We are a consumer floor-care brand and have our robots made under contract. We need a household robot vacuum with a roller mop, to work with the dock that we already sell.

1. Volume is 200,000 a year. The price from the maker is to stay under 150 US dollars without the dock.
2. The maker moulds plastics and assembles appliances. It has no milling or turning.
3. To pass under furniture and between chair legs: at most 105 mm high, and 390 mm across with the mop at rest. At most 6 kg.
4. Rated power 60 W from a 14.4 V battery, with 4.3 hours on a charge at the quietest setting.
5. At least 25 kPa of suction at the fan, and room for 200 ml of dust.
6. On its right side it mops to within 10 mm of the skirting board. At least 90 ml of usable clean water; dirty water is kept apart.
7. Carpet with 10 mm pile stays dry. It crosses 15 mm thresholds, and doesn't tip back with a full tank.
8. It finds its way in the dark and stops at stairs. Knocks are sensed and do no damage, to the mop either.
9. The owner empties the bin and cleans main brush, roller and mop without tools. IEC 60335-2-2 applies; no finger may reach the fan.
10. The dock is fixed. Positions are from the robot's centre and the floor:
   - two charging contacts in the tail, 115 mm apart and 78 mm up, 20 V and 3 A;
   - a water nozzle at the tail, 11 mm right of the centreline and 37 mm up;
   - an infrared beacon, met at the tail's centre 60 mm up;
   - dust drawn out from below through an opening 27 mm long and 37 mm wide, centred 27 mm behind and 46 mm left;
   - a drain probe that rises 131 mm behind and 75 mm left.

# The design

**What the rooms ask for**

Three demands shape the robot. The mop has to reach the skirting, the whole machine has to stay under 105 mm, and the wet roller has to come off the floor on carpet. At 5.3 kg the robot weighs 52 N. At 0.3 m/s it carries ½ × 5.3 × 0.3² = 0.24 J into a chair leg.

**A mop that leaves the circle**

A fixed roller can't reach the wall. Even in a 390 mm body, a roller 88 mm behind the centre ends 174 mm from the centreline, while the widest point keeps the wall at 195 mm. That leaves 21 mm dry. On the axle line the roller would have to end inside the wheels, which is no better.

So the roller sits behind the wheels and slides 55 mm to the right. Its pile is 257.5 mm long and ends at 188 mm; the outermost part of the carriage ends at 195.7 mm. The dry strip is 7.7 mm.

**Carrying a wet roller**

A sled runs in four polymer bushes on two 5 mm stainless rods, supported 173 mm apart. If one rod alone carried the mop's estimated 9 N at mid-span, it would sag 9 × 173³ / (48 × 193,000 × 30.7) = 0.16 mm. The sled is die-cast zinc. In glass-filled nylon its 2.4 mm plate would bend about ten times as far. Side pins form the bush bores, and only the two post seats are drilled and reamed, which suits a maker without milling.

The slide's worm gearmotor gives 0.15 N m on a pinion of 8 mm pitch radius: 19 N before losses, 15 N rated. It pushes the sled out through a spring, estimated at 10 to 18 N, so a sideways knock moves the mop in by up to 18 mm, and over that travel the teeth feel no more than the spring's force. The motor doesn't notice such a knock, and the wheels would drive on through all 18 mm. A vane on the rack therefore leaves a light barrier on the sled after 2 mm, and the wheels stop. Along a skirting a push that hard trips it too; the controller then steers away before it drives on.

The carriage slides on two posts. An M4 screw lifts it 15 mm and holds it there without power. The drive is rated at 20 N, twice the mop's weight. When mopping, the nut presses through a second spring with 8 mm of play, so the roller follows the floor.

A motor at the roller's end would take 70 mm from the mopped width. A sealed 25 mm gearmotor therefore sits inside the 31.2 mm tube. About 9 N on the floor at a friction of 1 takes 9 × 0.021 = 0.19 N m of its rated 0.3 N m; the second spring's push and the scraper's drag come on top, and must be measured on a wet roller before release.

**A height stack with no room for a turret**

Lifted, the carriage's top stands at 65 mm. Above it come the bay's roof, the sled and the posts, which end at 87.6 mm; deck and top cover bring the body to 95 mm. A lidar turret with a 9 mm head and a 3 mm roof would reach 107 mm. The lidar goes into the nose instead and looks through a slot in the bumper. It sees about 200 degrees and is blind astern. Four 1.5 mm steel struts carry the deck across the slot and cast narrow shadows.

**Wheels, thresholds and balance**

A 15 mm edge meets the 72 mm wheel 54 degrees up from its lowest point, so the lever is 36 × sin 54° = 29 mm. Half the robot's weight on one wheel needs 26 × 0.029 = 0.75 N m; the drive peaks at 1.1 N m and is rated at 0.35. The nose slopes up so that the edge slides under it, and the wheels drop 28 mm on sprung arms to keep their grip.

A full tank sits about 140 mm behind the axle. A 0.29 kg steel block 99 mm ahead of it outweighs the 0.11 kg of water almost twice in moment.

The lidar and the four cliff sensors in the front half see no step astern, and a robot that backs off one can fall on someone. Two more cliff sensors therefore look down 128 mm behind the axle, which at 0.3 m/s leaves 0.128 / 0.3 = 0.43 s to stop before the wheels reach the edge. The front ones take 17.7 mm with pane and socket, but only 10.2 mm is free under the tanks, so these are flat, and their leads rise between the tanks. They stand 48 mm either side of the centreline, inside the wheels' track, and can miss a corner that only one wheel would cross. The controller therefore backs only over floor that the front sensors have crossed: the outer two look down 158 × sin 60.8° = 138 mm out, and the tyres end at 126 mm.

**One gear set for four drives**

Brushless hub motors would save gears, but the price aim speaks against them. Both wheels, the side brush and the main brush use brushed motors with three moulded spur stages in flat cases. One first gear serves all four, 800,000 a year from one design, and the second gear serves three. Acetal always runs against nylon.

The wheel ratio is 44/12 × 50/12 × 45/12 = 57, which turns 4,600 rpm into 80 rpm. At rated torque the last mesh carries 0.35 / 0.018 = 19 N. At the peak it is 1.1 / 0.018 = 61 N, for which the teeth must still be worked out. The arm is also the gear case, in glass-filled nylon, with a ball bearing next to the wheel.

**Dust path and floating brush**

The brush chamber pivots 51 mm behind the brush and rides on its own skids. A small winch lifts it by a cord; on 3.8 mm of radius its 0.15 N m pulls 39 N. A silicone fold joins the moving chamber to the fixed duct. Air then passes bin, screen, pleated filter and fan, and leaves through the right-hand grille. The fan's guard has gaps of 5.0 mm at most.

**Dirty water that meets no pump**

A pump sends clean water through a manifold to 32 jets over the roller. A stainless scraper wrings the pile 1.6 mm deep, and the water falls into a tray. A pump in the waste line could clog with fine hair and grit, so an air pump draws on the sealed dirty tank and the water follows through a strainer. The dock's probe lifts a sprung poppet to drain it.

**Plastics and moulds**

At 200,000 a year nearly everything is injection moulded. The chassis is one PC-ABS moulding that carries wells, cradles and screw towers, with tall walls drafted 0.6 degrees. It costs a large mould but saves brackets and labour. Rods, tubes and the counterweight are sawn from stock; the wheel pins, the mop's posts and the caster's stem are headed.

**Power and wiring**

The pack holds 14.4 × 6.4 = 92 Wh. Leads run under the deck from one board; those to the sled and carriage hang in rolling loops, as do the carriage's two hoses. The plugs of the cliff, bumper, carpet, edge and dock sensors belong to a smaller series that fits no motor socket.

**Building and cleaning it**

Gear cases, tanks and the mop are built aside. The sled goes in from above and the carriage from below. The tail's cliff sensors are laid in before the tanks, which hold them down. The brush chamber follows while the top is open, because its cord is threaded and crimped from there. Wheel modules, board, covers, bumper and battery come next, and the parts that the owner takes out come last.

The owner lifts the magnetic top cover to reach the bin. Brush cover and tray unlatch. The roller's end cover unsnaps, and the roller swings down on a hinge and pulls off.

**Check against the brief**

- Price: not costed. Shared gears, brushed motors and the one-piece chassis serve it.
- Maker's limits: met; nothing is milled or turned.
- Size: met, 353 × 351 × 95 mm, and about 370 mm across over the side brush's bristles, against 390 across and 105 high. Mass: met, 5.3 kg against 6.
- 60 W: to be tested. Fan (45 W) and main brush (15 W) already use it up, so the controller must hold the fan back while other drives run.
- 4.3 hours: to be tested; the average draw may not pass 92 / 4.3 = 21 W.
- Suction: met by the fan's 30 kPa rating against 25, but only at its full 45 W; what is left when it is held back must be worked out, and leakage tested. Dust: met, about 230 ml against 200.
- Skirting: 7.7 mm while the carriage's end touches the skirting, which leaves 2.3 mm for steering; to be tested. Clean water: met so far, about 100 ml against 90 between outlet and overflow, with a separate dirty tank; the mop's travel to the rear will take some of it.
- Dry carpet: the roller rises 15 mm, 5 mm clear of the pile, but at 10 mm/s that takes 1.5 s. The carpet sensor leads it by 193 mm, 0.64 s at 0.3 m/s, so the wheels must stop until it is up. Drips are to be tested.
- Thresholds: to be tested. A wheel's torque is enough, but a 15 mm edge is higher than the caster's axle at 14 mm, so the nose must ride up first. With both wheels at the edge the tyres need a friction of tan 54° = 1.4, more than plain rubber usually gives: the tread's blocks must hook the edge, or the tyres must change.
- Tipping: not shown. The steel block outweighs the water, but the mop and the rest aren't in that sum; the whole robot's centre of gravity must be worked out with a full tank, then tested with the mop lifted.
- Darkness and stairs: to be tested. Lidar and four cliff sensors watch the front half; two more see a step astern 0.43 s before the wheels reach it. Ahead, the inner sensors lead the caster by only 28 mm, 0.09 s, so the stopping distance must be measured. The lidar is blind astern, and no bumper feels a hit there: the tail needs a sensor, or the controller must detect a stall from the wheels' encoders.
- Knocks: partly missed. The bumper gives 4 mm and senses hits from ahead (to take up 0.24 J within 4 mm needs 60 N on average, more than its two thin leaf springs give, so its stop lugs must be worked out for the blow that is left); the mop yields sideways, and its light barrier stops the wheels after 2 mm. Nothing yields if a door frame catches the extended mop from ahead. The right-hand edge sensor looks sideways about 80 mm ahead of the mop, 0.27 seconds at 0.3 m/s, and retracting takes 2 seconds, so the wheels must stop as soon as it sees the frame. Before release the mop must also give way to the rear, or a frame that the sensor misses could break it, and a light barrier for that way too must stop the wheels. Only 1.5 mm is free behind the carriage, and each millimetre more takes 8.8 × 4.3 × 0.1 = 3.8 ml from the clean tank, which has only about 10 ml to spare; whether 4 mm of travel is enough must be checked. To be tested. The model still lacks the mop's travel to the rear and the light barrier for it.
- Cleaning without tools: met for bin, main brush, roller and tray.
- Fan guard: met, 5.0 mm against a 5.6 mm child's-finger probe. The rest of the standard is to be tested.
- Dock: met; all five interfaces sit at the given places. Surplus from a refill runs into the mop's bay, which the dock must tolerate. As the dock is fixed, we ask the buyer: does it catch that water?

design.py (build123d, millimetres) builds the pieces and their assembly, and ends with product, the parts list, where each made piece names the folder of its shop programs. Its other words: bodies: what moves as one, the first standing still; joins: how the copies of a body hold; joints: a tree, each at 0 in the pose drawn; stops: copies that meet at the end of a range; couples: gears, screws, belts and cables; followers: pushed along until they touch; rolls: how it runs on the floor; springs: their two ends; cables: drawn only; order: each copy with the way it comes from, and how far; show: about six seconds of the product at work; along: threaded on before the wire is fixed; slings: cloth or cord fast to two bodies; bends: pressed aside as the other moves; limbs: a latch, tab or flap that bends as part of its piece; yearly: how many are made in a year; spec: the ratings, loads, sizes and flows of such a product; drives: what moves each axis. Part 1 of 5:

FILE: design.py
"""Robot vacuum with a roller mop that slides out to the right. x forward, y to its left, z up."""

from functools import cache
from math import acos, atan2, cos, degrees, hypot, pi, radians, sin, tan

from build123d import *


# ---------------------------------------------------------------- sizes
DRAFT, TALL = 1, 0.6  # degrees: usual, and on tall walls, which lean so much
WALL, MID, THIN = 3, 2.4, 1.8  # large housings, inner housings, small walls
BOSS, PILOT, CLEAR, HEAD = 6.5, 2.3, 3.3, 6.4  # for 2.9 thread-forming screws
SMALL_BOSS, SMALL_PILOT, SMALL_CLEAR = 5, 1.75, 2.5  # for 2.2 thread-forming screws

# Shell and top
SHELL_R, FRONT_R, SHELL_Z, DECK_Z, DECK_TOP = 174.5, 167.5, 23, 88.5, 91.5
TOP_R, TOP_Z, TOP_T = 159, 91.5, 3.3
GRILLE_Z, GRILLE_PITCH, GRILLE_ROWS, GRILLE_H = 29.7, 4.5, 9, 2.3
GRILLE_COLUMNS = [(-41.2, 2.3), (-36.4, 4), (-29.6, 6)]  # x, length
PANEL_ANGLE, PANEL_TOP = 24.8, 88
CONTACT_ANGLE, CONTACT_Z, FRAME_W, FRAME_H = 19.4, 78.3, 32.4, 19.2
PORT_W, PORT_Z, PORT_H = 40, 34, 16
BUTTON_AT, BUTTON_D, BUTTON_PLAY, SWITCH_TRAVEL = (78, 0), 14, 0.7, 0.5
POWER_AT, POWER_TRAVEL = (79, 47), 2  # the main switch, under the top cover
BACKING_X, DOCK_Z, DOCK_EYE, DOCK_SCREWS = -169.3, 60, (20, 8), (-15.5, 15.5)
MAGNETS, MAGNET_D = [(-135, 0), (103, 102), (103, -102)], 10
DECK_SEAT = 85.5  # where the deck's screw cups stand
BAY_POSTS, HOOD_POSTS, HOUSING_POST = [(-72, -135), (-101, 117)], [(135, 40), (135, -40)], (58, 116)
REAR_TOWERS, REAR_TOWER_TOP = [(-128, -104), (-125.5, 107)], 80

# Bumper
BUMPER_X, BUMPER_R, LIP_R, BUMPER_Z, BUMPER_TOP, BUMPER_TRAVEL = 3, 172.5, 175.5, 25.5, 95, 4
SLOT_X, SLOT_Z, SLOT_TOP = 92, 63, 78.5
NOSE, NOSE_INSIDE = [(172.9, 36.5), (168.8, SLOT_Z)], [(170.4, 34.3), (165.6, 66)]  # x, z of the flat under the slot
NOTCH_ANGLE, NOTCH_TOP = -45.6, 45.8
SIDE_WINDOW = [(11.4, 34, 4), (53, 34, 4), (59.4, 50, 6), (59.4, 68.7, 4), (11.4, 68.7, 4)]
CAMERA_WINDOW = (-26, 26, 40.5, 57.5)
STRIP_R, STRIP_Z, STRIP_TOP, STRIP_SEAT, STRIP_SCREW_R = (163, 174), 24.2, 26, 27.8, 169.3
STRIPS = {"front": (-25.2, 39.8, [-10, 10, 37]), "left": (41.4, 89, [61, 85]), "right": (-89, -57, [-60, -85]), "short": (-34.5, -26.8, [-29.5])}
BUMPER_LUGS, STOP_LUG = [-26, 40.6], (13, 22, 157.6)
VANE_Y, VANE_Z, VANE_END = 68, 54, 141
LEAF_AT, LEAF_Z, LEAF_ANGLE, LEAF_L, LEAF_W, LEAF_T = (135, 79), 44, -56.7, 38, 8, 0.46
BUMP_SENSOR_AT, BUMP_SENSOR_Z = (134, 57), 49
RELIEF_Y, RELIEF_DEPTH = (-123.5, -113.5), 1  # inside the bumper, where it would meet the side brush's gear case before its stops

# Chassis and bottom cover
FLOOR_Z, FLOOR_TOP, CHASSIS_R, REAR_R, TAIL_Z = 24, 27.4, 162, 171, 16
BOTTOM_Z, BOTTOM_R, BOTTOM_T, DISH_X = 11, 164.5, 3.3, -14
COVER_SCREWS, COVER_SEAT = [(126, -65.5), (137.5, 36), (70.5, -104), (67, 105.5), (-12.5, 154.5), (-12.5, -154.5), (-30, 140.5), (-30, -140.5)], 15.2
RIM_SCREWS, RIM_SEAT = [(65.7, 144.6), (65.7, -144.6)], 20
RETAINER, RETAINER_SCREWS = (-13, -4.5, -95.5, -56), [(-9, -87.5), (-9, -64.5)]
DUST_PORT, PORT_TOP = (-40, -13, 27, 64), 29.6
LABEL = (71.5, 103, -55.5, 55.5)
CLIFF_R, CLIFF_ANGLES, CLIFF_PLUG_R = 158, [16.8, -16.8, 60.8, -60.8], 156.1
TAIL_CLIFFS, TAIL_CLIFF_Z = [(-127.5, 48), (-127.5, -48)], 20.8  # under the tanks
CARPET_AT, CARPET_EAR = (125, -50), (116, -61)
DRAIN_AT, SPOUT_X = (-137, 74.5), -131
BATTERY_BAY, BATTERY_TOP = (70.4, 106.2, -68.2, 68.2), 61.7
BRUSH_WELL, WELL_TOP = (17, 68.3, -97, 97), 47.5
EDGE_SENSOR_AT, EDGE_SENSOR_Z, SPEAKER_AT, EAR_Z = (12, -153), 42, (-17, 160), 33
EDGE_PEG, BUMP_PEG = (40, -152), (138, VANE_Y + 3.4)
PANEL_SCREWS = [(-164, 30), (-164, -30)]
WEIGHT_R, WEIGHT_ANGLE, WEIGHT_W, WEIGHT_L, WEIGHT_PITCH = 141, 45, 30, 44, 24

# Lidar, camera, board
LIDAR_X, LIDAR_D, LIDAR_Z, LIDAR_TOP, LIDAR_EARS = 133, 42, 48, 72, [(124, 31), (124, -31)]
SHELF_Z, HOOD_Z, STRUTS = 61.4, 75.5, [(158.6, 12), (158.6, -12), (152, 45), (152, -45)]
SHELF_SCREWS, HOOD_SCREWS = [(113.5, 50), (113.5, -50)], [(117.4, 34), (117.4, -34)]
CAMERA_Z, CAMERA_EARS = 39, [(143, 28), (143, -28)]
BOARD, BOARD_Z, BOARD_T = (50, 106, -88, 88), 72, 1.6
BOARD_SCREWS, DECK_PILLAR = [(77, 82), (56, -82), (56, 26), (101, 44), (101, -16), (101, -52)], (45, -38)
MODULE_AT, COAX_AT, ANTENNA = (78, -36), (55, -43), (26, 52, -133, -123)
REAR_ROW, FRONT_ROW, END_ROW = BOARD[0] + 4.5, BOARD[1] - 4.5, BOARD[3] - 4.5
SOCKETS = {"battery": (FRONT_ROW, 61, 3), "left sensors": (FRONT_ROW, 32, 5), "lidar": (FRONT_ROW, 19, 4), "camera": (FRONT_ROW, -30, 4), "right sensors": (FRONT_ROW, -66, 7),
           "fan": (REAR_ROW, -70, 6), "winch": (REAR_ROW, -55.5, 5), "dock": (REAR_ROW, -27, 7), "charge": (REAR_ROW, -12, 2), "main brush": (REAR_ROW, 14, 2),
           "lift": (REAR_ROW, 38.2, 7), "slide": (REAR_ROW, 53.6, 6), "water": (REAR_ROW, 70, 8),
           "roller": (60, END_ROW, 2), "speaker": (67.5, END_ROW, 2), "left wheel": (93, END_ROW, 7),
           "right wheel": (70, -END_ROW, 7), "side brush": (84, -END_ROW, 2), "edge sensor": (96, -END_ROW, 4)}  # x, y, pins
SENSOR_SOCKETS = ("dock", "edge sensor", "left sensors", "right sensors")  # a series of their own, so that their plugs fit no motor's socket

# Gear cases: heights from the motor's seat
CASE_FLOOR, CASE_H, LID_T, LID_STEP, GEAR_Z, GEAR_PIN = 3, 13, 2.6, 0.8, 3.3, 2
PINION, FIRST_WHEEL, FIRST_PINION = (0.5, 12, 0.3), (0.5, 44, -0.3), (0.6, 12, 0.3)  # module, teeth, shift
SECOND_WHEEL, SECOND_PINION, AXLE_WHEEL = (0.6, 50, -0.3), (0.8, 12, 0.3), (0.8, 45, -0.3)
SPINDLE_WHEEL, IDLER, BRUSH_WHEEL, SLIDE_PINION = (0.8, 14, 0.2), (0.6, 36, -0.3), (0.6, 30, 0.3), (0.8, 20, 0)
SMALL_FACE, RS385_FACE = (17, 6.2, 1.5, 2), (16, 10, 2.6, 2.3)  # a motor's face: pitch of its screws, its boss across and high, its shaft
MOTOR_SCREWS = SMALL_FACE[0]

# Drive wheels
AXLE_X, TYRE_D, TYRE_W, TRACK, RIM_D, BLOCKS, CELLS = 1, 72, 21, 230, 56, 20, 36
ARM_Y = TRACK / 2 + TYRE_W / 2 + 0.8
PIVOT, WHEEL_MOTOR_AT, PEG, ANCHOR, DROP = (50, 32), (52, 54), (50, 72), (-34, 69), 34  # x, z; degrees
HOUSING_Y, HOUSING_TOP, HOUSING_SCREWS = (99.6, 147.8), 78.9, [(2, 150.8), (-38, 150.8), (75.9, 121)]
SPRING_Y, SPRING_D, SPRING_WIRE, DROP_SWITCH_AT, DROP_SWITCH_Z = 133.6, 7.5, 0.9, (12, 141), 69.5
WHEEL_OPENING = [(44.5, 99.8, 1), (44.5, 146, 3), (-22.5, 146, 3), (-22.5, 130.5), (-41, 130.5, 1), (-41, 99.8, 1)]
WHEEL_SCOOP = [(43, 96), (60, 96), (60, 132, 22), (43, 144)]

# Caster and tail wheel
CASTER_X, CASTER_R, CASTER_TRAIL, CASTER_D, CASTER_W, CASTER_ROOF = 132, 23.5, 9, 28, 20, 35.8
TAIL_X, TAIL_AXLE_Z, TAIL_D, TAIL_W, TAIL_SCREWS, TAIL_SEAT = -156, 18.7, 10, 16.5, [(-154, 18.3), (-154, -18.3)], 24

# Side brush
SIDE_AT, SIDE_HUB_Z, SIDE_CASE_Z, SIDE_MOTOR_AT = (113, -112), 15, 44.3, (90, -87)
SIDE_CASE_SCREWS = [(84, -110), (125.5, -89)]
ARM_Z, ARM_TILT, TUFT_HEADING = 18, 28, 238

# Main brush
BRUSH_X, BRUSH_Z, BRUSH_R, BRUSH_Y, BRUSH_TWIST, CORE_D = 42, 24, 18.6, (-79, 70), 180, 18
FRAME, FRAME_Z, FLANGE_Z, BRUSH_CASE_Y = (-3, 66, -95.5, 95.5), 9, 18, 76.5
SUCTION, LATCHES, GRIPS = (27, 57.5, -82.5, 68), [-50, 68.5], [-47.5, 68]
FLOAT_X, FLOAT_Y, FLOAT, BRUSH_MOTOR_AT = -9, 76, 8.5, (33, 62)
ON_FLOOR, ENTRY_Y, ENTRY_Z = 7.1, (-75, 59), 13.4  # degrees of float at which the skids ride on a level floor; the gap that lets crumbs in
WINCH_AT, WINCH_Z, DRUM_R, CORD_POST, CORD_Z = (35, -62), 58.5, 3.5, (48, -66), 57  # lifts the brush by a cord
CORD_EYE, CORD_EYE_D = (CORD_POST[0] + 2.8, CORD_Z - 0.4), 1.6  # x, z
BRUSH_CASE_SCREWS = [(22.2, 40.5), (61.8, 40.5)]  # x, z
FELT_PADS, FELT_STRIPS = [(5, -72), (5, -5), (5, 49)], [(40.5, -87.5), (40.5, 72)]

# Air path
SPOUT, DUCT_SCREWS, DUCT_SEAT, INLET = (27, 41, -18, 14), [(34, -31), (34, 27)], 56, (-4, 16, 55, 76)
BIN, BIN_Z, BIN_TOP = (-43.6, 10, -32, 92), 31, 86
FAN_AT, FAN_D, FAN_Y, SNOUT_Y, EXHAUST_SCREWS, EXHAUST_TOP = (-16, 57), 48, -40.6, -33.5, [(-38, -92.5), (6, -92.5)], 88.3
GUARD_D, GUARD_T, GUARD_GRIP, GUARD_BARS, GUARD_BAR, GUARD_PITCH = 32.4, 3.5, 0.4, 4, 1.4, 5.8  # the grille over the fan's eye; its rubber seat is smaller by the grip

# Mop
BAY, BAY_TOP, BAY_END, BAY_PANEL, BAY_RIBS = (-118, -50), 67, 144, (-88, -67.5, 70, 115), (-62, -79)
STROKE, LIFT = 55, 15
PRESS, MOP_FLOAT, MOP_YIELD = 3, 8, 18  # the lift nut goes so far past the floor; the carriage rides on it, and gives way sideways, on springs
CARRIAGE, CARRIAGE_Z, CARRIAGE_TOP = (-116.5, -51.5, -193.5, 86.6), 11, 50
ROLLER_X, ROLLER_Z, ROLLER_D, ROLLER_Y, TUBE_D, TUBE_BORE = -88.5, 21, 42, (-188, 69.5), 34, 31.2
POST_X, POSTS_Y, SCREW_Y, POST_D, SLEEVE_Z, SLEEVE_TOP = -58, (-95, -11), -53, 5, 42, 66
POST_BUSH_D, POST_BUSH_L, BUSH_GRIP = 6, 5, 0.08  # a seat is so much smaller than its polymer bush
PIPE_X, FEED_Y, SUCK_Y, LEAD_Y, JETS = -59, 30, 44, 62, 32
SCRAPER_Z, SCRAPER_T, SCRAPER_SCREWS = 21, 0.61, [(-61, y) for y in (-178, -128, -82, -28, 18, 54)]
TRAY, TRAY_Z, TRAY_TOP, TRAY_BARBS, COMB_PITCH = (-66.8, -54.4, -190.5, 78), 10.3, 20, (-125, 12), 20.2
HINGE_Y, HINGE_SCREW = 78.8, (-78.4, 82.4)
ROD_X, ROD_Z, ROD_D, SLED_Y, SLED_Z, RACK_X = (-67.5, -87), 75.5, 5, (-112, 6), 70.2, -93.5
SLIDE_MOTOR_Y, BRACKET_Z, BRACKET_T, BRACKET_SCREWS = -8, 76.8, 0.91, [(-111.5, -19), (-111.5, 3)]
LIFT_FLAG, SLIDE_FLAG, FLAG_TOP = (POST_X, -77), (-77, -34), 80  # the vanes that the two home sensors see
YIELD_FLAG = (-77, -14)  # the rack's vane, which leaves a third such sensor when the mop is pushed in

# Water
TANK_R, TANK_X, TANK_Z, TANK_TOP, TANK_Y = 162, -122, 31, 80.1, {-1: (-90, 2), 1: (4, 90)}
TANK_EAR, REFILL_AT, LEVEL_AT = (-115, 44), (-11, 37), (-149, 18)
CLEAN_OUT, OVERFLOW, AIR_OUT, DIRTY_IN = (-137, -31), (-131, -17), (-137, 31), (-136, 50)  # the elbows in the lids
SPILLS, HOSE_D, FITTING_D, FITTING_BORE = [(-113, 12), (-113, 21)], 4.5, 4, 2.4  # overflow and pump exhaust end in the mop's bay; silicone hose 3 x 4.5
PUMP_AT, PUMP_Y, PUMP_D = (-109, 76.9), 58, 20

BAY_ROOF, WELL_ROOF, BATTERY_ROOF = BAY_TOP + WALL, WELL_TOP + WALL, BATTERY_TOP + WALL
SLIDE_MOTOR_X = RACK_X - SLIDE_PINION[0] * SLIDE_PINION[1] / 2
CRADLE_Y = (SLED_Y[0], SLED_Y[1] + STROKE)
ROD_MID = sum(ROD_X) / 2
WINCH_SCREWS = [(x - SLIDE_MOTOR_X + WINCH_AT[0], y - SLIDE_MOTOR_Y + WINCH_AT[1]) for x, y in BRACKET_SCREWS]


# ---------------------------------------------------------------- sketches
def outline(*corners):
    """A polygon; a third number rounds that corner."""
    face = Face(Wire.make_polygon([c[:2] for c in corners]))
    for x, y, r in (c for c in corners if len(c) > 2 and c[2]):
        face = face.fillet_2d(r, [face.vertices().sort_by_distance((x, y))[0]])
    return face if face.normal_at().Z > 0 else -face


def rect(x0, x1, y0, y1, r=0):
    return outline((x0, y0, r), (x1, y0, r), (x1, y1, r), (x0, y1, r))


def grown(box, by):
    return box[0] - by, box[1] + by, box[2] - by, box[3] + by


def disc(d, x=0, y=0):
    return Face(Wire.make_circle(d / 2, Plane((x, y, 0))))


def discs(d, places):
    return [disc(d, *p) for p in places]


def polar(r, angle, about=(0, 0)):
    return about[0] + r * cos(radians(angle)), about[1] + r * sin(radians(angle))


def bearing_of(a, b):
    return degrees(atan2(b[1] - a[1], b[0] - a[0]))


def both(*places):
    """The places on the left, and their mirror images on the right."""
    return [(x, side * y) for side in (1, -1) for x, y in places]


def sector(r0, r1, a0, a1, x=0):
    inner, outer = ([polar(r, a, (x, 0)) for a in (a0, (a0 + a1) / 2, a1)] for r in (r0, r1))
    return Face(Wire([Edge.make_three_point_arc(*outer), Edge.make_line(outer[2], inner[2]), Edge.make_three_point_arc(*inner[::-1]), Edge.make_line(inner[0], outer[0])]))


def hull(circles, grow=0):
    """The taut outline round circles (x, y, r)."""
    reach = lambda c, a: c[0] * cos(radians(a)) + c[1] * sin(radians(a)) + c[2]
    outermost = [max(circles, key=lambda c: reach(c, a / 2)) for a in range(720)]
    ring = [c for k, c in enumerate(outermost) if c != outermost[k - 1]]
    pairs = list(zip(ring, ring[1:] + ring[:1]))
    normals = [bearing_of(a, b) - degrees(acos((a[2] - b[2]) / hypot(b[0] - a[0], b[1] - a[1]))) for a, b in pairs]
    edges = []
    for k, (a, b) in enumerate(pairs):
        sweep = (normals[k] - normals[k - 1]) % 360
        edges.append(Edge.make_three_point_arc(*(polar(a[2] + grow, normals[k - 1] + sweep * f, a) for f in (0, 0.5, 1))))
        edges.append(Edge.make_line(polar(a[2] + grow, normals[k], a), polar(b[2] + grow, normals[k], b)))
    return Face(Wire(edges))


def stadium(a, b, d):
    return hull([(*a, d / 2), (*b, d / 2)])


def flatted(d, flat):
    """A shaft's section with one flat, which lies that far from the axis."""
    return (disc(d) & rect(-d, flat, -d, d)).face()


def teeth(module, count, shift):
    """Involute teeth of 20 degrees, each 0.12 modules thin for backlash."""
    press = radians(20)
    base, root, tip = module * count / 2 * cos(press), module * (count / 2 - 1.25 + shift), module * (count / 2 + 1 + shift)
    involute = lambda a: tan(a) - a
    half = lambda r: degrees((pi / 2 + 2 * shift * tan(press) - 0.12) / count + involute(press) - involute(acos(min(base / r, 1))))
    low = base if base > root + 0.1 else root
    radii, edges = (low, (low + tip) / 2, tip), []
    for k in range(count):
        a, b = 360 * k / count, 360 * (k + 1) / count
        up, down = ([polar(r, a + side * half(r)) for r in radii[::-side]] for side in (-1, 1))
        gap = [down[2], *([polar(root, a + half(low)), polar(root, b - half(low))] if low > root else []), polar(low, b - half(low))]
        edges += [Edge.make_three_point_arc(*up), Edge.make_line(up[2], down[0]), Edge.make_three_point_arc(*down)]
        edges += [Edge.make_line(p, q) for p, q in zip(gap, gap[1:])]
    return Face(Wire(edges))


# ---------------------------------------------------------------- features
# A sketch lies across the axis named by "on": z takes (x, y), y takes (x, z), x takes (y, z).
PLANES = {"z": (Plane.XY, 1), "y": (Plane.XZ, -1), "x": (Plane.YZ, 1)}


def pad(sketch, start, end, draft=DRAFT, on="z", mode=Mode.ADD):
    """Extrudes from one level to another, narrowing by the draft."""
    plane, sense = PLANES[on] if isinstance(on, str) else (on, 1)
    base = plane.offset(sense * start)
    way = plane.z_dir * sense * (1 if end > start else -1)
    faces = [base * f for s in (sketch if isinstance(sketch, list) else [sketch]) for f in s.faces()]
    if not draft:
        return extrude(faces, abs(end - start), dir=way, mode=mode)
    prisms = extrude(faces, abs(end - start), dir=way, mode=Mode.PRIVATE).solids()
    flanks = lambda prism: [f for f in prism.faces() if abs(f.normal_at().dot(way)) < 0.5]
    return add([p.draft(flanks(p), Plane(base.origin, z_dir=way), draft) for p in prisms], mode=mode)


def pocket(sketch, start, end, draft=DRAFT, on="z"):
    pad(sketch, start, end, draft, on, Mode.SUBTRACT)


def trim(sketch, start, end, draft=0, on="z"):
    pad(sketch, start, end, draft, on, Mode.INTERSECT)


def holes(d, places, start, end, on="z"):
    pocket(discs(d, places), start, end, 0, on)


def turn(profile, places=((0, 0),), mode=Mode.ADD):
    """Revolves a profile of (radius, z) about an upright axis at each place."""
    solid = revolve(Plane.XZ * outline(*profile), Axis.Z, mode=Mode.PRIVATE)
    with Locations(*places):
        add(solid, mode=mode)


def bosses(places, foot, top, small=False, deep=None):
    """Screw bosses with a blind pilot hole."""
    d, pilot, grip = (SMALL_BOSS, SMALL_PILOT, 5.8) if small else (BOSS, PILOT, 8.6)
    pad(discs(d + 0.02 * abs(top - foot), places), foot, top, TALL)
    holes(pilot, places, top, top - (deep or grip) * (1 if top > foot else -1))


def towers(places, under, top, small=False):
    """Tall screw bosses, cored from the underside of the wall that they stand on."""
    d, pilot, grip = (SMALL_BOSS + 1, SMALL_PILOT, 6) if small else (BOSS, PILOT, 9)
    taper = 2 * tan(radians(TALL)) * (top - under)
    pad(discs(d + taper, places), under, top, TALL)
    pocket(discs(d - 3.2 + taper, places), under, top - grip, TALL)
    holes(pilot, places, top, top - grip)


def lead_in(d, places, face, way, size=0.4):
    """Chamfers the mouths of holes that run from a face in that way along z."""
    turn([(0, face), (d / 2 + size, face), (d / 2, face + way * size), (0, face + way * size)], places, Mode.SUBTRACT)


PEG_HOLE = 1.8


def pegs(places, foot, seat):
    """Posts whose tips enter a sensor and set its aim."""
    pad(discs(3.2 + 0.02 * (seat - foot), places), foot, seat, TALL)
    turn([(0, seat), (0.85, seat), (0.85, seat + 0.9), (0.55, seat + 1.3), (0, seat + 1.3)], places)


def coil(d, wire, length):
    with BuildPart() as spring:
        pad(disc(d) - disc(d - 2 * wire), 0, length, 0)
    return spring.part


def mirrored(piece):
    with BuildPart() as other:
        add(piece)
        mirror(about=Plane.XZ, mode=Mode.REPLACE)
    return other.part


# ---------------------------------------------------------------- shell
def bay_section(grow=0, low=8):
    """The mop bay across its length, with draft on both walls."""
    x0, x1, top, lean = BAY[0] - grow, BAY[1] + grow, BAY_TOP + grow, tan(radians(TALL))
    return outline((x0 + lean * (low - FLOOR_Z), low), (x1 - lean * (low - FLOOR_Z), low), (x1 - lean * (top - FLOOR_Z), top), (x0 + lean * (top - FLOOR_Z), top, 29 + grow))


def shell_plan(inset=0):
    """Wide behind the bumper's ends, stepped in where the bumper slides over it."""
    rear, front = ([polar(r - inset, a) for a in (step, mid, -step)] for r, step, mid in ((SHELL_R, 94 + inset / 5, 180), (FRONT_R, 92.2 + inset / 5, 0)))
    plan = Face(Wire([Edge.make_three_point_arc(*rear), Edge.make_line(rear[2], front[2]), Edge.make_three_point_arc(*front[::-1]), Edge.make_line(front[0], rear[0])]))
    return plan if inset else plan.fillet_2d(3, plan.vertices())


def shell_solid(inset=0):
    with BuildPart() as solid:
        pad(shell_plan(inset), SHELL_Z, DECK_TOP - inset, TALL)
    return solid.part


def bin_well(grow=0):
    with BuildPart() as well:
        pad(rect(*grown(BIN, 0.7 + grow), 4.7 + grow), DECK_TOP, BIN_Z + 6)
    return well.part


DECK_SCREWS = [*BAY_POSTS, *HOOD_POSTS, *both(HOUSING_POST)]


def make_upper_shell():
    with BuildPart() as shell:
        add(shell_solid())
        fillet(shell.edges().group_by(Axis.Z)[-1], 1.6)
        pad([sector(FRONT_R - 2, FRONT_R + 0.6, a - 4, a + 4) for a in (87, -87)], SHELL_Z, 83, TALL)  # lands that guide the bumper's ends
        add(shell_solid(WALL), mode=Mode.SUBTRACT)
        pocket(outline((-6.6, 20), (-6.3, 38.3), (9, 38.3), (10, DECK_Z), (180, DECK_Z), (180, 20)), -180, 180, 0, "y")
        pocket(bay_section(), -180, -100, 0, "y")
        pocket(sector(165, 180, 180 - PANEL_ANGLE, 180 + PANEL_ANGLE), SHELL_Z, PANEL_TOP, TALL)
        rows = [GRILLE_Z + k * GRILLE_PITCH for k in range(GRILLE_ROWS)]
        grille = [stadium((x - (w - GRILLE_H) / 2, z), (x + (w - GRILLE_H) / 2, z), GRILLE_H) if w > GRILLE_H else disc(w, x, z) for x, w in GRILLE_COLUMNS for z in rows]
        pocket(grille, -180, 180, 0, "y")  # exhaust on the right; speaker on the left
        with BuildPart(mode=Mode.PRIVATE) as bead:
            turn([(TOP_R + 0.5, DECK_TOP), (TOP_R + 5.5, DECK_TOP), (TOP_R + 2.2, 94), (TOP_R + 0.7, 94)])
            trim(outline((-170, 91), (-45.5, 91), (-58.5, 94.1), (-170, 94.1)), -170, 170, on="y")
        add(bead.part)
        add(bin_well(MID))
        add(bin_well(), mode=Mode.SUBTRACT)
        ribs = [rect(BIN[0] - 2, BIN[0] + 0.8, y - 1.6, y + 1.6) for y in (-20, 8)] + [rect(x - 1.6, x + 1.6, BIN[3] - 0.8, BIN[3] + 2) for x in (-31, -7)]
        pad(ribs, BIN_Z + 6, BIN_TOP - 2)  # hold the bin against its gaskets
        pocket([rect(BIN[0] - 3.3, BIN[0] + 1, y - 5.8, y + 5.8) for y in HOOKS_Y], DECK_TOP, CATCH_Z - 3, TALL)  # room for the lid's hooks
        pocket(rect(BIN[1] - 1, BIN[1] + 6.8, LID_LATCH_Y - 8, LID_LATCH_Y + 8), DECK_TOP, LID_LATCH_Z - 6, TALL)
        pocket(rect(BIN[1] - 6, BIN[1] + 6, INLET[0] - 4.5, INLET[1] + 4.5), BIN_Z, INLET[3] + 4.5)
        pocket(rect(FAN_AT[0] - 19.5, FAN_AT[0] + 19.5, BIN[2] - 4, BIN[2] + 4), BIN_Z, FAN_AT[1] + 19)
        pad([sector(r - 0.9, r + 0.9, -span, span) for r, span in ((124, 22), (152, 52), (160, 56))], DECK_Z, 83)  # stiffens the deck's free edge
        pad(discs(10.4, DECK_SCREWS), DECK_Z, DECK_SEAT)
        pocket(discs(HEAD + 0.2, DECK_SCREWS), DECK_TOP, DECK_SEAT + 2.2)
        holes(CLEAR, DECK_SCREWS, DECK_SEAT, DECK_TOP)
        bosses(REAR_TOWERS, DECK_Z, REAR_TOWER_TOP)
        r = MAGNET_D / 2
        turn([(0, 85.6), (r + 2, 85.6), (r + 4, 87.6), (r + 4.1, DECK_Z), (0, DECK_Z)], MAGNETS)
        turn([(0, 87.4), (r + 0.05, 87.4), (r + 0.05, 89.4), (r + 2.2, 89.4), (r + 2.3, DECK_TOP), (0, DECK_TOP)], MAGNETS, Mode.SUBTRACT)
        holes(BUTTON_D + 0.5, [BUTTON_AT], DECK_Z, DECK_TOP)
        lead_in(BUTTON_D + 0.5, [BUTTON_AT], DECK_Z, 1, 0.8)
        pad(discs(4, BOARD_SCREWS[1:]), DECK_Z, BOARD_TOP + 2.6)  # a load on the deck goes through the board's screws into the chassis
        x, y = POWER_AT
        pad(rect(x - 8, x + 8, y - 11, y + 11, 5), DECK_Z, 85.3)
        pocket(rect(x - 6, x + 6, y - 9, y + 9, 3), DECK_TOP, 87.3)  # a dish for the finger, round the main switch's knob
        pocket(rect(x - 1.8, x + 1.8, y - 2.8, y + 2.8), 85.3, 87.3, 0)
        backing = [rect(BACKING_X, BACKING_X + 2.6, -5, 5), *(rect(BACKING_X + 1, BACKING_X + 6, v - 0.9, v + 0.9) for v in (-3, 3))]
        pad([Rot(0, 0, side * CONTACT_ANGLE) * rib for side in (1, -1) for rib in backing], DECK_Z, CONTACT_Z - 7, TALL)  # takes the dock's push on each contact
    return shell.part


def make_top_cover():
    with BuildPart() as cover:
        turn([(0, TOP_Z), (TOP_R, TOP_Z), (TOP_R - 0.1, TOP_Z + TOP_T - 0.7), (TOP_R - 0.8, TOP_Z + TOP_T), (0, TOP_Z + TOP_T)])
        pad(discs(MAGNET_D + 3.6, MAGNETS), TOP_Z, 89.6)
        holes(MAGNET_D + 0.1, MAGNETS, 89.6, 91.6)
        holes(BUTTON_D + 0.8, [BUTTON_AT], TOP_Z, TOP_Z + TOP_T)
    return cover.part


def make_button():
    """Its stem's tip is z = 0. Its skirt lands on the board as the switch closes, and takes a foot's load."""
    foot, low, top = (z - BUTTON_Z for z in (BOARD_TOP + BUTTON_TRAVEL, DECK_Z, TOP_Z + TOP_T))
    r = BUTTON_D / 2
    with BuildPart() as button:
        turn([(0, 0), (1.5, 0), (1.7, top - 1.6), (r - 1.7, top - 1.6), (r - 1.4, foot), (r - 0.3, foot), (r - 0.1, low - 1.4), (r + 2, low - 1.4), (r + 2, low), (r, low), (r - 0.1, top, 0.6), (0, top)])
    return button.part


BOARD_TOP = BOARD_Z + BOARD_T
START_CASE_TOP, START_TOP = BOARD_TOP + 3.5, BOARD_TOP + 5
BUTTON_Z, BUTTON_TRAVEL = START_TOP + BUTTON_PLAY, BUTTON_PLAY + SWITCH_TRAVEL
BUTTON_SPRING = (5.2, 0.4, round(TOP_Z + TOP_T - 1.6 - START_CASE_TOP, 1))  # outside, wire, fitted length


def make_button_spring():
    """Stands round the switch's plunger, and holds the button clear of it."""
    return coil(*BUTTON_SPRING)


def skin_r(z, radius=SHELL_R):
    return radius - (z - SHELL_Z) * tan(radians(TALL))


def skin_layer(outer, inner, z0, z1, radius=SHELL_R):
    """The profile of a layer of the drafted round wall, between two depths under its face."""
    return [(skin_r(z0, radius) - inner, z0), (skin_r(z0, radius) - outer, z0), (skin_r(z1, radius) - outer, z1), (skin_r(z1, radius) - inner, z1)]


DOCK_SEAT, DOCK_EARS = -165.4, [(y, DOCK_Z) for y in DOCK_SCREWS]


def dock_eye(play=0):
    w, h = DOCK_EYE
    return rect(*grown((-w / 2, w / 2, DOCK_Z - h / 2, DOCK_Z + h / 2), play), 2)


def make_rear_panel():
    edge = CONTACT_ANGLE - degrees(FRAME_W / 2 / SHELL_R) - 0.05
    with BuildPart() as panel:
        turn(skin_layer(0, WALL - 0.2, SHELL_Z, PANEL_TOP - 0.2))
        trim(sector(160, 185, 180.06 - PANEL_ANGLE, 179.94 + PANEL_ANGLE), SHELL_Z, PANEL_TOP, TALL)
        pocket([sector(160, 185, 180 + edge, 210), sector(160, 185, 150, 180 - edge)], CONTACT_Z - FRAME_H / 2 - 0.1, PANEL_TOP, 0)
        pocket(rect(-PORT_W / 2, PORT_W / 2, PORT_Z - PORT_H / 2 + 1, PORT_Z + PORT_H / 2, 2), -180, -160, 0, "x")
        for x, y in PANEL_SCREWS:
            pad(rect(y - 4.5, y + 4.5, EAR_Z - 0.1, EAR_Z + 2.1), -170.6, x + 3, TALL, "x")
            pocket(stadium((x, y), (x + 6, y), CLEAR), EAR_Z - 1, EAR_Z + 3, 0)
        pocket(dock_eye(0.2), -180, -160, 0, "x")
        pad(discs(SMALL_BOSS + 0.2, DOCK_EARS), -171.5, DOCK_SEAT, on="x")
        holes(SMALL_PILOT, DOCK_EARS, DOCK_SEAT, DOCK_SEAT - 5.6, "x")
    return panel.part


def make_contact_frame():
    """Lies along -x, at its distance from the robot's centre."""
    w, z0, z1 = FRAME_W / 2 - 0.8, CONTACT_Z - FRAME_H / 2, CONTACT_Z + FRAME_H / 2
    with BuildPart() as frame:
        turn(skin_layer(0, WALL - 0.2, z0, z1))
        trim(rect(-w, w, z0, z1), -180, -160, on="x")
        with BuildPart(mode=Mode.PRIVATE) as flange:
            turn(skin_layer(WALL - 0.2, WALL + 1, z0 - 3, z1))
            trim(rect(-w + 1, w - 1, z0 - 3, z1 - 1), -180, -160, on="x")
        add(flange.part)
        back = lambda z: (BACKING_X + (DECK_Z - z) * tan(radians(TALL)), z)
        for y in (-3, 3):  # bear on the shell's backing
            pad(outline((-171, CONTACT_Z - 6), back(CONTACT_Z - 6), back(CONTACT_Z + 6), (-171, CONTACT_Z + 6)), y - 0.8, y + 0.8, 0, "y")
        pocket(rect(-CONTACT_W / 2 - 0.3, CONTACT_W / 2 + 0.3, CONTACT_Z - 5.3, CONTACT_Z + 5.3), -180, CONTACT_X, 0, "x")
        pocket([rect(y - 0.8, y + 0.8, CONTACT_Z - 5.3, CONTACT_Z + 5.3) for y in (0.5 - CONTACT_W / 2, CONTACT_W / 2 - 0.5)], -SHELL_R, -165, on="x")
    return frame.part


CONTACT_W, CONTACT_T, CONTACT_LEG, CONTACT_X = 17, 0.3, 6, -173.4


def make_charging_contact():
    """A channel: its face lies on z = 0 and its legs, the solder tags, rise from it."""
    w, t = CONTACT_W / 2, CONTACT_T
    with BuildPart() as contact:
        pad(outline((-w, CONTACT_LEG), (-w, 0, 3 * t), (w, 0, 3 * t), (w, CONTACT_LEG), (w - t, CONTACT_LEG), (w - t, t, 2 * t), (t - w, t, 2 * t), (t - w, CONTACT_LEG)), -5, 5, 0, "y")
    return contact.part


def make_refill_port():
    """The rubber mouth that the dock's water nozzle enters; it grips the clean tank's spigot, and keeps the check valve in it."""
    with BuildPart() as port:
        turn(skin_layer(0, WALL + 0.8, PORT_Z - PORT_H / 2 + 1, PORT_Z + PORT_H / 2))
        trim(rect(-PORT_W / 2, PORT_W / 2, PORT_Z - PORT_H / 2 + 1, PORT_Z + PORT_H / 2, 2), -180, -160, on="x")
        pad(disc(9, *REFILL_AT), -172, -163, on="x")
        holes(4.7, [REFILL_AT], -163, -169, "x")
        holes(2, [REFILL_AT], -169, -180, "x")
    return port.part


# ---------------------------------------------------------------- bumper
BUMPER_AXIS = [(BUMPER_X, 0)]
NOTCH_PLANE = Plane((BUMPER_X, 0, 0), x_dir=(*polar(1, NOTCH_ANGLE + 90), 0), z_dir=(*polar(1, NOTCH_ANGLE), 0))
strip_screws = lambda angles: [polar(STRIP_SCREW_R, a, *BUMPER_AXIS) for a in angles]
STRIP_SCREWS = strip_screws(a for strip in STRIPS.values() for a in strip[2])


def notch(grow=0):
    return outline((-33 - grow, 21.5), (33 + grow, 21.5), (17 + grow * 0.5, NOTCH_TOP + grow, 3 + grow), (-17 - grow * 0.5, NOTCH_TOP + grow, 3 + grow))


def bumper_room():
    (x0, z0), (x1, z1) = NOSE_INSIDE
    profile = [(0, 20), (BUMPER_R - WALL + 0.1, 20), (BUMPER_R - WALL - 1.2, 92.3), (160.5, 93.2), (160.5, BUMPER_TOP), (0, BUMPER_TOP)]
    with BuildPart() as room:
        turn(profile, [(BUMPER_X + RELIEF_DEPTH, 0)])
        trim(rect(*RELIEF_Y, NOTCH_TOP - 2, SLOT_Z + 3), SIDE_AT[0], BUMPER_R, DRAFT, "x")
        turn(profile, BUMPER_AXIS)
        pocket(outline((x0, z0), (185, z0 - 0.2), (185, z1), (x1, z1)), -70, 70, 0, "y")
        pad(rect(-BUMPER_R + WALL - 0.2, BUMPER_R - WALL + 0.2, 20, 31), BUMPER_X - 6, BUMPER_X, on="x")
    return room.part


def make_bumper():
    (x0, z0), (x1, z1) = NOSE
    with BuildPart() as bumper:
        turn([(0, BUMPER_Z), (LIP_R, BUMPER_Z), (LIP_R, 29, 0.8), (BUMPER_R, 30), (BUMPER_R - 1.2, BUMPER_TOP, 2.5), (0, BUMPER_TOP)], BUMPER_AXIS)
        with BuildPart(mode=Mode.PRIVATE) as rim:
            pad(notch(12), 168, 175, 52, NOTCH_PLANE)
            trim(disc(2 * LIP_R - 2, BUMPER_X), BUMPER_Z + 1, 70)
        add(rim.part)
        pocket(outline((x0, z0), (185, z0 - 0.3), (185, z1 + 1), (x1 - 0.15, z1 + 1)), -70, 70, 0, "y")
        add(bumper_room(), mode=Mode.SUBTRACT)
        trim(outline((-1.6, 20), (190, 20), (190, BUMPER_TOP), (BUMPER_X, BUMPER_TOP, 5), (BUMPER_X, 30.5), (-1.6, 29.5)), -180, 180, on="y")
        for x, y in STRIP_SCREWS:  # each boss runs forward into the wall, so that the core can leave it
            run = BUMPER_X + (171.3**2 - (abs(y) - 2.4) ** 2) ** 0.5
            with BuildPart(mode=Mode.PRIVATE) as boss:
                pad(rect(y - 2.5, y + 2.5, STRIP_SEAT, 34), run, x - 2.4, TALL, "x")
                trim(disc(2 * 171.3, BUMPER_X), 20, 40)
            add(boss.part)
        for x, y in both((VANE_END, VANE_Y)):
            pad(rect(y - 1, y + 1, VANE_Z - 3, VANE_Z + 3), 159.8, x, on="x")
        r = (SLOT_TOP - SLOT_Z) / 2
        pocket(hull([(SLOT_X + r, SLOT_Z + r, r - 0.5), (190, SLOT_Z + r, r + 0.4)]), -180, 180, 0, "y")
        pocket(outline(*SIDE_WINDOW), -180, -150, 0, "y")
        pocket(rect(*CAMERA_WINDOW, 4), 160, 180, 0, "x")
        pocket(notch(), 160, 180, 0, NOTCH_PLANE)
        pocket(disc(2 * STRIP_R[1] + 0.4, BUMPER_X), 20, STRIP_TOP, 0)
        holes(7.4, STRIP_SCREWS, 20, STRIP_SEAT)
        holes(SMALL_PILOT, STRIP_SCREWS, STRIP_SEAT, 33.1)
        pad([sector(*STRIP_R, a - 0.7, a + 0.7, BUMPER_X) for a in BUMPER_LUGS], STRIP_TOP, STRIP_Z)
    return bumper.part


def bumper_strip(name):
    a0, a1, angles = STRIPS[name]
    screws = strip_screws(angles)
    with BuildPart() as strip:
        pad(sector(*STRIP_R, a0, a1, BUMPER_X), STRIP_Z, STRIP_TOP, 0)
        if max(a1, -a0) > 85:  # the lug that stops the bumper both ways
            side = 1 if a1 > 0 else -1
            pad(rect(*STOP_LUG[:2], side * STOP_LUG[2], side * 166, 0.8), STRIP_Z, STRIP_TOP, 0)
        reliefs = [hull([(*polar(161, a + da, (x, 0)), 4.2) for da in (-3.4, 3.4) for x in (0, BUMPER_TRAVEL)]) for a in CLIFF_ANGLES if a0 - 4 < a < a1 + 4]
        if reliefs:
            pocket(reliefs, STRIP_Z, STRIP_TOP, 0)
        pocket(sector(STRIP_R[1] - 2.9, STRIP_R[1] - 2.3, a0 - 1, a1 + 1, BUMPER_X), STRIP_Z, STRIP_Z + 0.4, 0)
        pad(discs(7, screws), STRIP_TOP, STRIP_SEAT, 0)
        holes(4.6, screws, STRIP_Z, STRIP_SEAT - 1.6)
        holes(SMALL_CLEAR, screws, STRIP_Z, STRIP_SEAT)
    return strip.part


def make_front_strip():
    return bumper_strip("front")


def make_left_strip():
    return bumper_strip("left")


def make_right_strip():
    return bumper_strip("right")


def make_short_strip():
    return bumper_strip("short")


LEAF_OFFSET, LEAF_RADIUS, LEAF_TAB, LEAF_KNEE, LEAF_KINK, LEAF_HOLES = 5.5, 2, 4, 6, 8, [(0, 0), (0, -5.5)]
LEAF_TIP, LEAF_HEEL = polar(LEAF_L - LEAF_KNEE, LEAF_KINK, (LEAF_KNEE, LEAF_OFFSET)), LEAF_HOLES[1][1] - 3
LEAF_SCREWS = [polar(y, LEAF_ANGLE + 90, LEAF_AT) for _, y in LEAF_HOLES]


def make_bumper_spring():
    """The tab lies on z = 0 round its screws; the blade stands beside it, with a kink that is bent further than it sits."""
    y, t, r = LEAF_OFFSET, LEAF_T, LEAF_RADIUS
    with BuildPart() as spring:
        pad(outline((LEAF_HEEL, 0), (y + t, 0, r + t), (y + t, 4), (y, 4), (y, t, r), (LEAF_HEEL, t)), -LEAF_TAB, LEAF_TAB, 0, "x")
        inner_knee = (LEAF_KNEE - t * tan(radians(LEAF_KINK / 2)), y + t, r)
        pad(outline((-LEAF_TAB, y), (LEAF_KNEE, y, r + t), LEAF_TIP, polar(t, 90 + LEAF_KINK, LEAF_TIP), inner_knee, (-LEAF_TAB, y + t)), 3.5, 3.5 + LEAF_W, 0)
        holes(SMALL_CLEAR, LEAF_HOLES, 0, t)
    return spring.part


def make_camera_window():
    y0, y1, z0, z1 = grown(CAMERA_WINDOW, 3)
    with BuildPart() as window:
        pad(rect(y0, y1, (z0 - z1) / 2, (z1 - z0) / 2, 5), 0, 1.2, 0)
    return window.part


def make_edge_window():
    with BuildPart() as window:
        turn(skin_layer(-2, -0.05, 29, 73, CHASSIS_R))
        trim(rect(11, 65, 29, 73), -180, -100, on="y")
        with BuildPart(mode=Mode.PRIVATE) as pane:
            turn(skin_layer(-3.2, -1, 29, 73, CHASSIS_R))
            trim(outline((13.5, 40, 1.5), (48, 40, 1.5), (53, 49, 3), (53, 63, 1.5), (13.5, 63, 1.5)), -180, -100, on="y")
        add(pane.part)
    return window.part


def make_cliff_window():
    with BuildPart() as window:
        pad(rect(-4.5, 4.5, -9, 9, 1.2), 4, 0)
        pocket(rect(-3.4, 3.4, -7.9, 7.9, 0.5), 4, 1.2, 0)
    return window.part


# ---------------------------------------------------------------- bottom cover
cliffs = lambda w, l, r, at=CLIFF_R: [Rot(0, 0, a) * rect(at - w / 2, at + w / 2, -l / 2, l / 2, r) for a in CLIFF_ANGLES]
wheel_openings = lambda corners: [outline(*((x, side * y, *r) for x, y, *r in corners)) for side in (1, -1)]


def stepped_plan(front, rear, back):
    """Narrow inside the bumper, wide inside the shell, and cut off at x = back."""
    x = rear - REAR_R - 4.9
    step = outline((back, -190), (x - 9, -190), (x - 9, -171), (x, -158), (x, 158), (x - 9, 171), (x - 9, 190), (back, 190))
    return ((disc(2 * front) & rect(back, 190, -190, 190)) + (disc(2 * rear) & step)).face()


def dish(lift=0):
    """All that lies over the underside, which rises toward the nose."""
    with BuildPart() as solid:
        turn([(0, BOTTOM_Z + lift), (155 - lift / 4, BOTTOM_Z + lift), (190 - lift / 4, 28.1 + lift), (190 - lift / 4, 32), (0, 32)], [(DISH_X, 0)])
    return solid.part


def make_bottom_cover():
    low = BOTTOM_Z - 1
    with BuildPart() as cover:
        pad(stepped_plan(BOTTOM_R, REAR_R, BAY[1]), FLOOR_Z, low)
        with BuildPart(mode=Mode.PRIVATE) as room:
            pad(stepped_plan(BOTTOM_R - 2, REAR_R - 2, BAY[1] + 2), FLOOR_Z + 1, low)
            add(dish(BOTTOM_T), mode=Mode.INTERSECT)
            pocket(disc(74, *SIDE_AT), low, FLOOR_Z - 0.4, 10)
        add(room.part, mode=Mode.SUBTRACT)
        pad([rect(*grown(DUST_PORT, THIN), 3.5), *cliffs(10.6, 20, 1.5)], low, FLOOR_Z)
        pad(rect(-22, -4, -32.5, 3), low, 17.6)
        ribs = [rect(BAY[1] + 1, x, y - 1, y + 1) for x, ys in ((-16, (-90, -70, 76, 90)), (-24, (-25, -5)), (-6, (-46, 14))) for y in ys]
        pad(ribs + [rect(x - 1, x + 1, -98, y) for x, y in ((-44, 98), (-30, 22))], low, FLOOR_Z - 0.1, TALL)
        pad(discs(10, COVER_SCREWS), low, COVER_SEAT + THIN)
        pad(discs(9.6, RIM_SCREWS), low, RIM_SEAT + THIN)
        pad(rect(FLOAT_X - 3, FLOAT_X + 3, FLOAT_Y - 1.2, FLOAT_Y + 1.2), low, FLANGE_Z - 2.6)  # under the left trunnion
        add(dish(), mode=Mode.INTERSECT)
        pocket(disc(70, *SIDE_AT), low, 21.6, 10)
        pocket(outline((-4, 10), (-4, 15), (-17.5, 15), (-19.5, 10)), -29.5, 0, 0, "y")  # room for a finger behind the brush cover
        pocket(wheel_openings(WHEEL_SCOOP), BOTTOM_Z, BOTTOM_Z + 0.8, 45)
        pocket([rect(*LABEL, 3), *(rect(-39.3, -38.7, side * 131, side * 175) for side in (1, -1))], low, BOTTOM_Z + 0.4, 0)
        pocket([disc(52, CASTER_X), disc(13.6, *CARPET_AT), disc(27, *SIDE_AT), rect(-4.5, 68.5, -97.5, 97.5, 2), rect(*grown(RETAINER, 0.2)), *wheel_openings(WHEEL_OPENING)], low, FLOOR_Z, 0)
        pocket([rect(*DUST_PORT, 2), *cliffs(8.2, 17, 1)], low, FLOOR_Z)
        pocket(discs(HEAD + 0.3, COVER_SCREWS), low, COVER_SEAT)
        pocket(discs(HEAD + 0.3, RIM_SCREWS), low, RIM_SEAT)
        holes(CLEAR, COVER_SCREWS + RIM_SCREWS, BOTTOM_Z, FLOOR_Z)
    return cover.part

def make_pivot_retainer():
    with BuildPart() as plate:
        pad(rect(*RETAINER, 2), BOTTOM_Z, BOTTOM_Z + 3.4)
        pad(rect(FLOAT_X - 3, FLOAT_X + 3, -FLOAT_Y - 1.2, -FLOAT_Y + 1.2), BOTTOM_Z + 3.4, FLANGE_Z - 2.6, 0)
        holes(4.6, RETAINER_SCREWS, BOTTOM_Z, BOTTOM_Z + 2)
        holes(SMALL_CLEAR, RETAINER_SCREWS, BOTTOM_Z, BOTTOM_Z + 3.4)
    return plate.part


# ---------------------------------------------------------------- chassis
def bay_room():
    plan = (disc(2 * REAR_R - 4) & rect(-130, -40, 0, BAY_END)) + rect(-130, -40, -200, 0)
    with BuildPart() as room:
        pad(bay_section(), -200, 200, 0, "y")
        trim(plan.face(), 8, BAY_TOP + 1, TALL)
    return room.part


def tail_slope(lift):
    return [(100, TAIL_Z + lift), (120, TAIL_Z + lift), (REAR_R + 0.6, FLOOR_Z - 0.3 + lift)]


def drain(d):
    return stadium((DRAIN_AT[0] - 5.5, DRAIN_AT[1]), (DRAIN_AT[0] + 5.5, DRAIN_AT[1]), d)


ROD_BOSSES = [(ROD_MID, CRADLE_Y[0] - 7.5), (ROD_MID, CRADLE_Y[1] + 7.5)]
PUMP_SLEEVE_D, FAN_MOUNT_D, SNOUT_D, FAN_RIB = PUMP_D + 4, FAN_D + 5, 36, (-66, -63.6)
WEIGHT_SCREWS = [polar(side * WEIGHT_PITCH / 2, WEIGHT_ANGLE + 90, polar(WEIGHT_R, WEIGHT_ANGLE)) for side in (1, -1)]
TAIL_BOX = (TAIL_X - 9.5, TAIL_X + 10, -12, 12)


def flag(at, play=0):
    return rect(*grown((at[0] - 1, at[0] + 1, at[1] - 2, at[1] + 2), play))
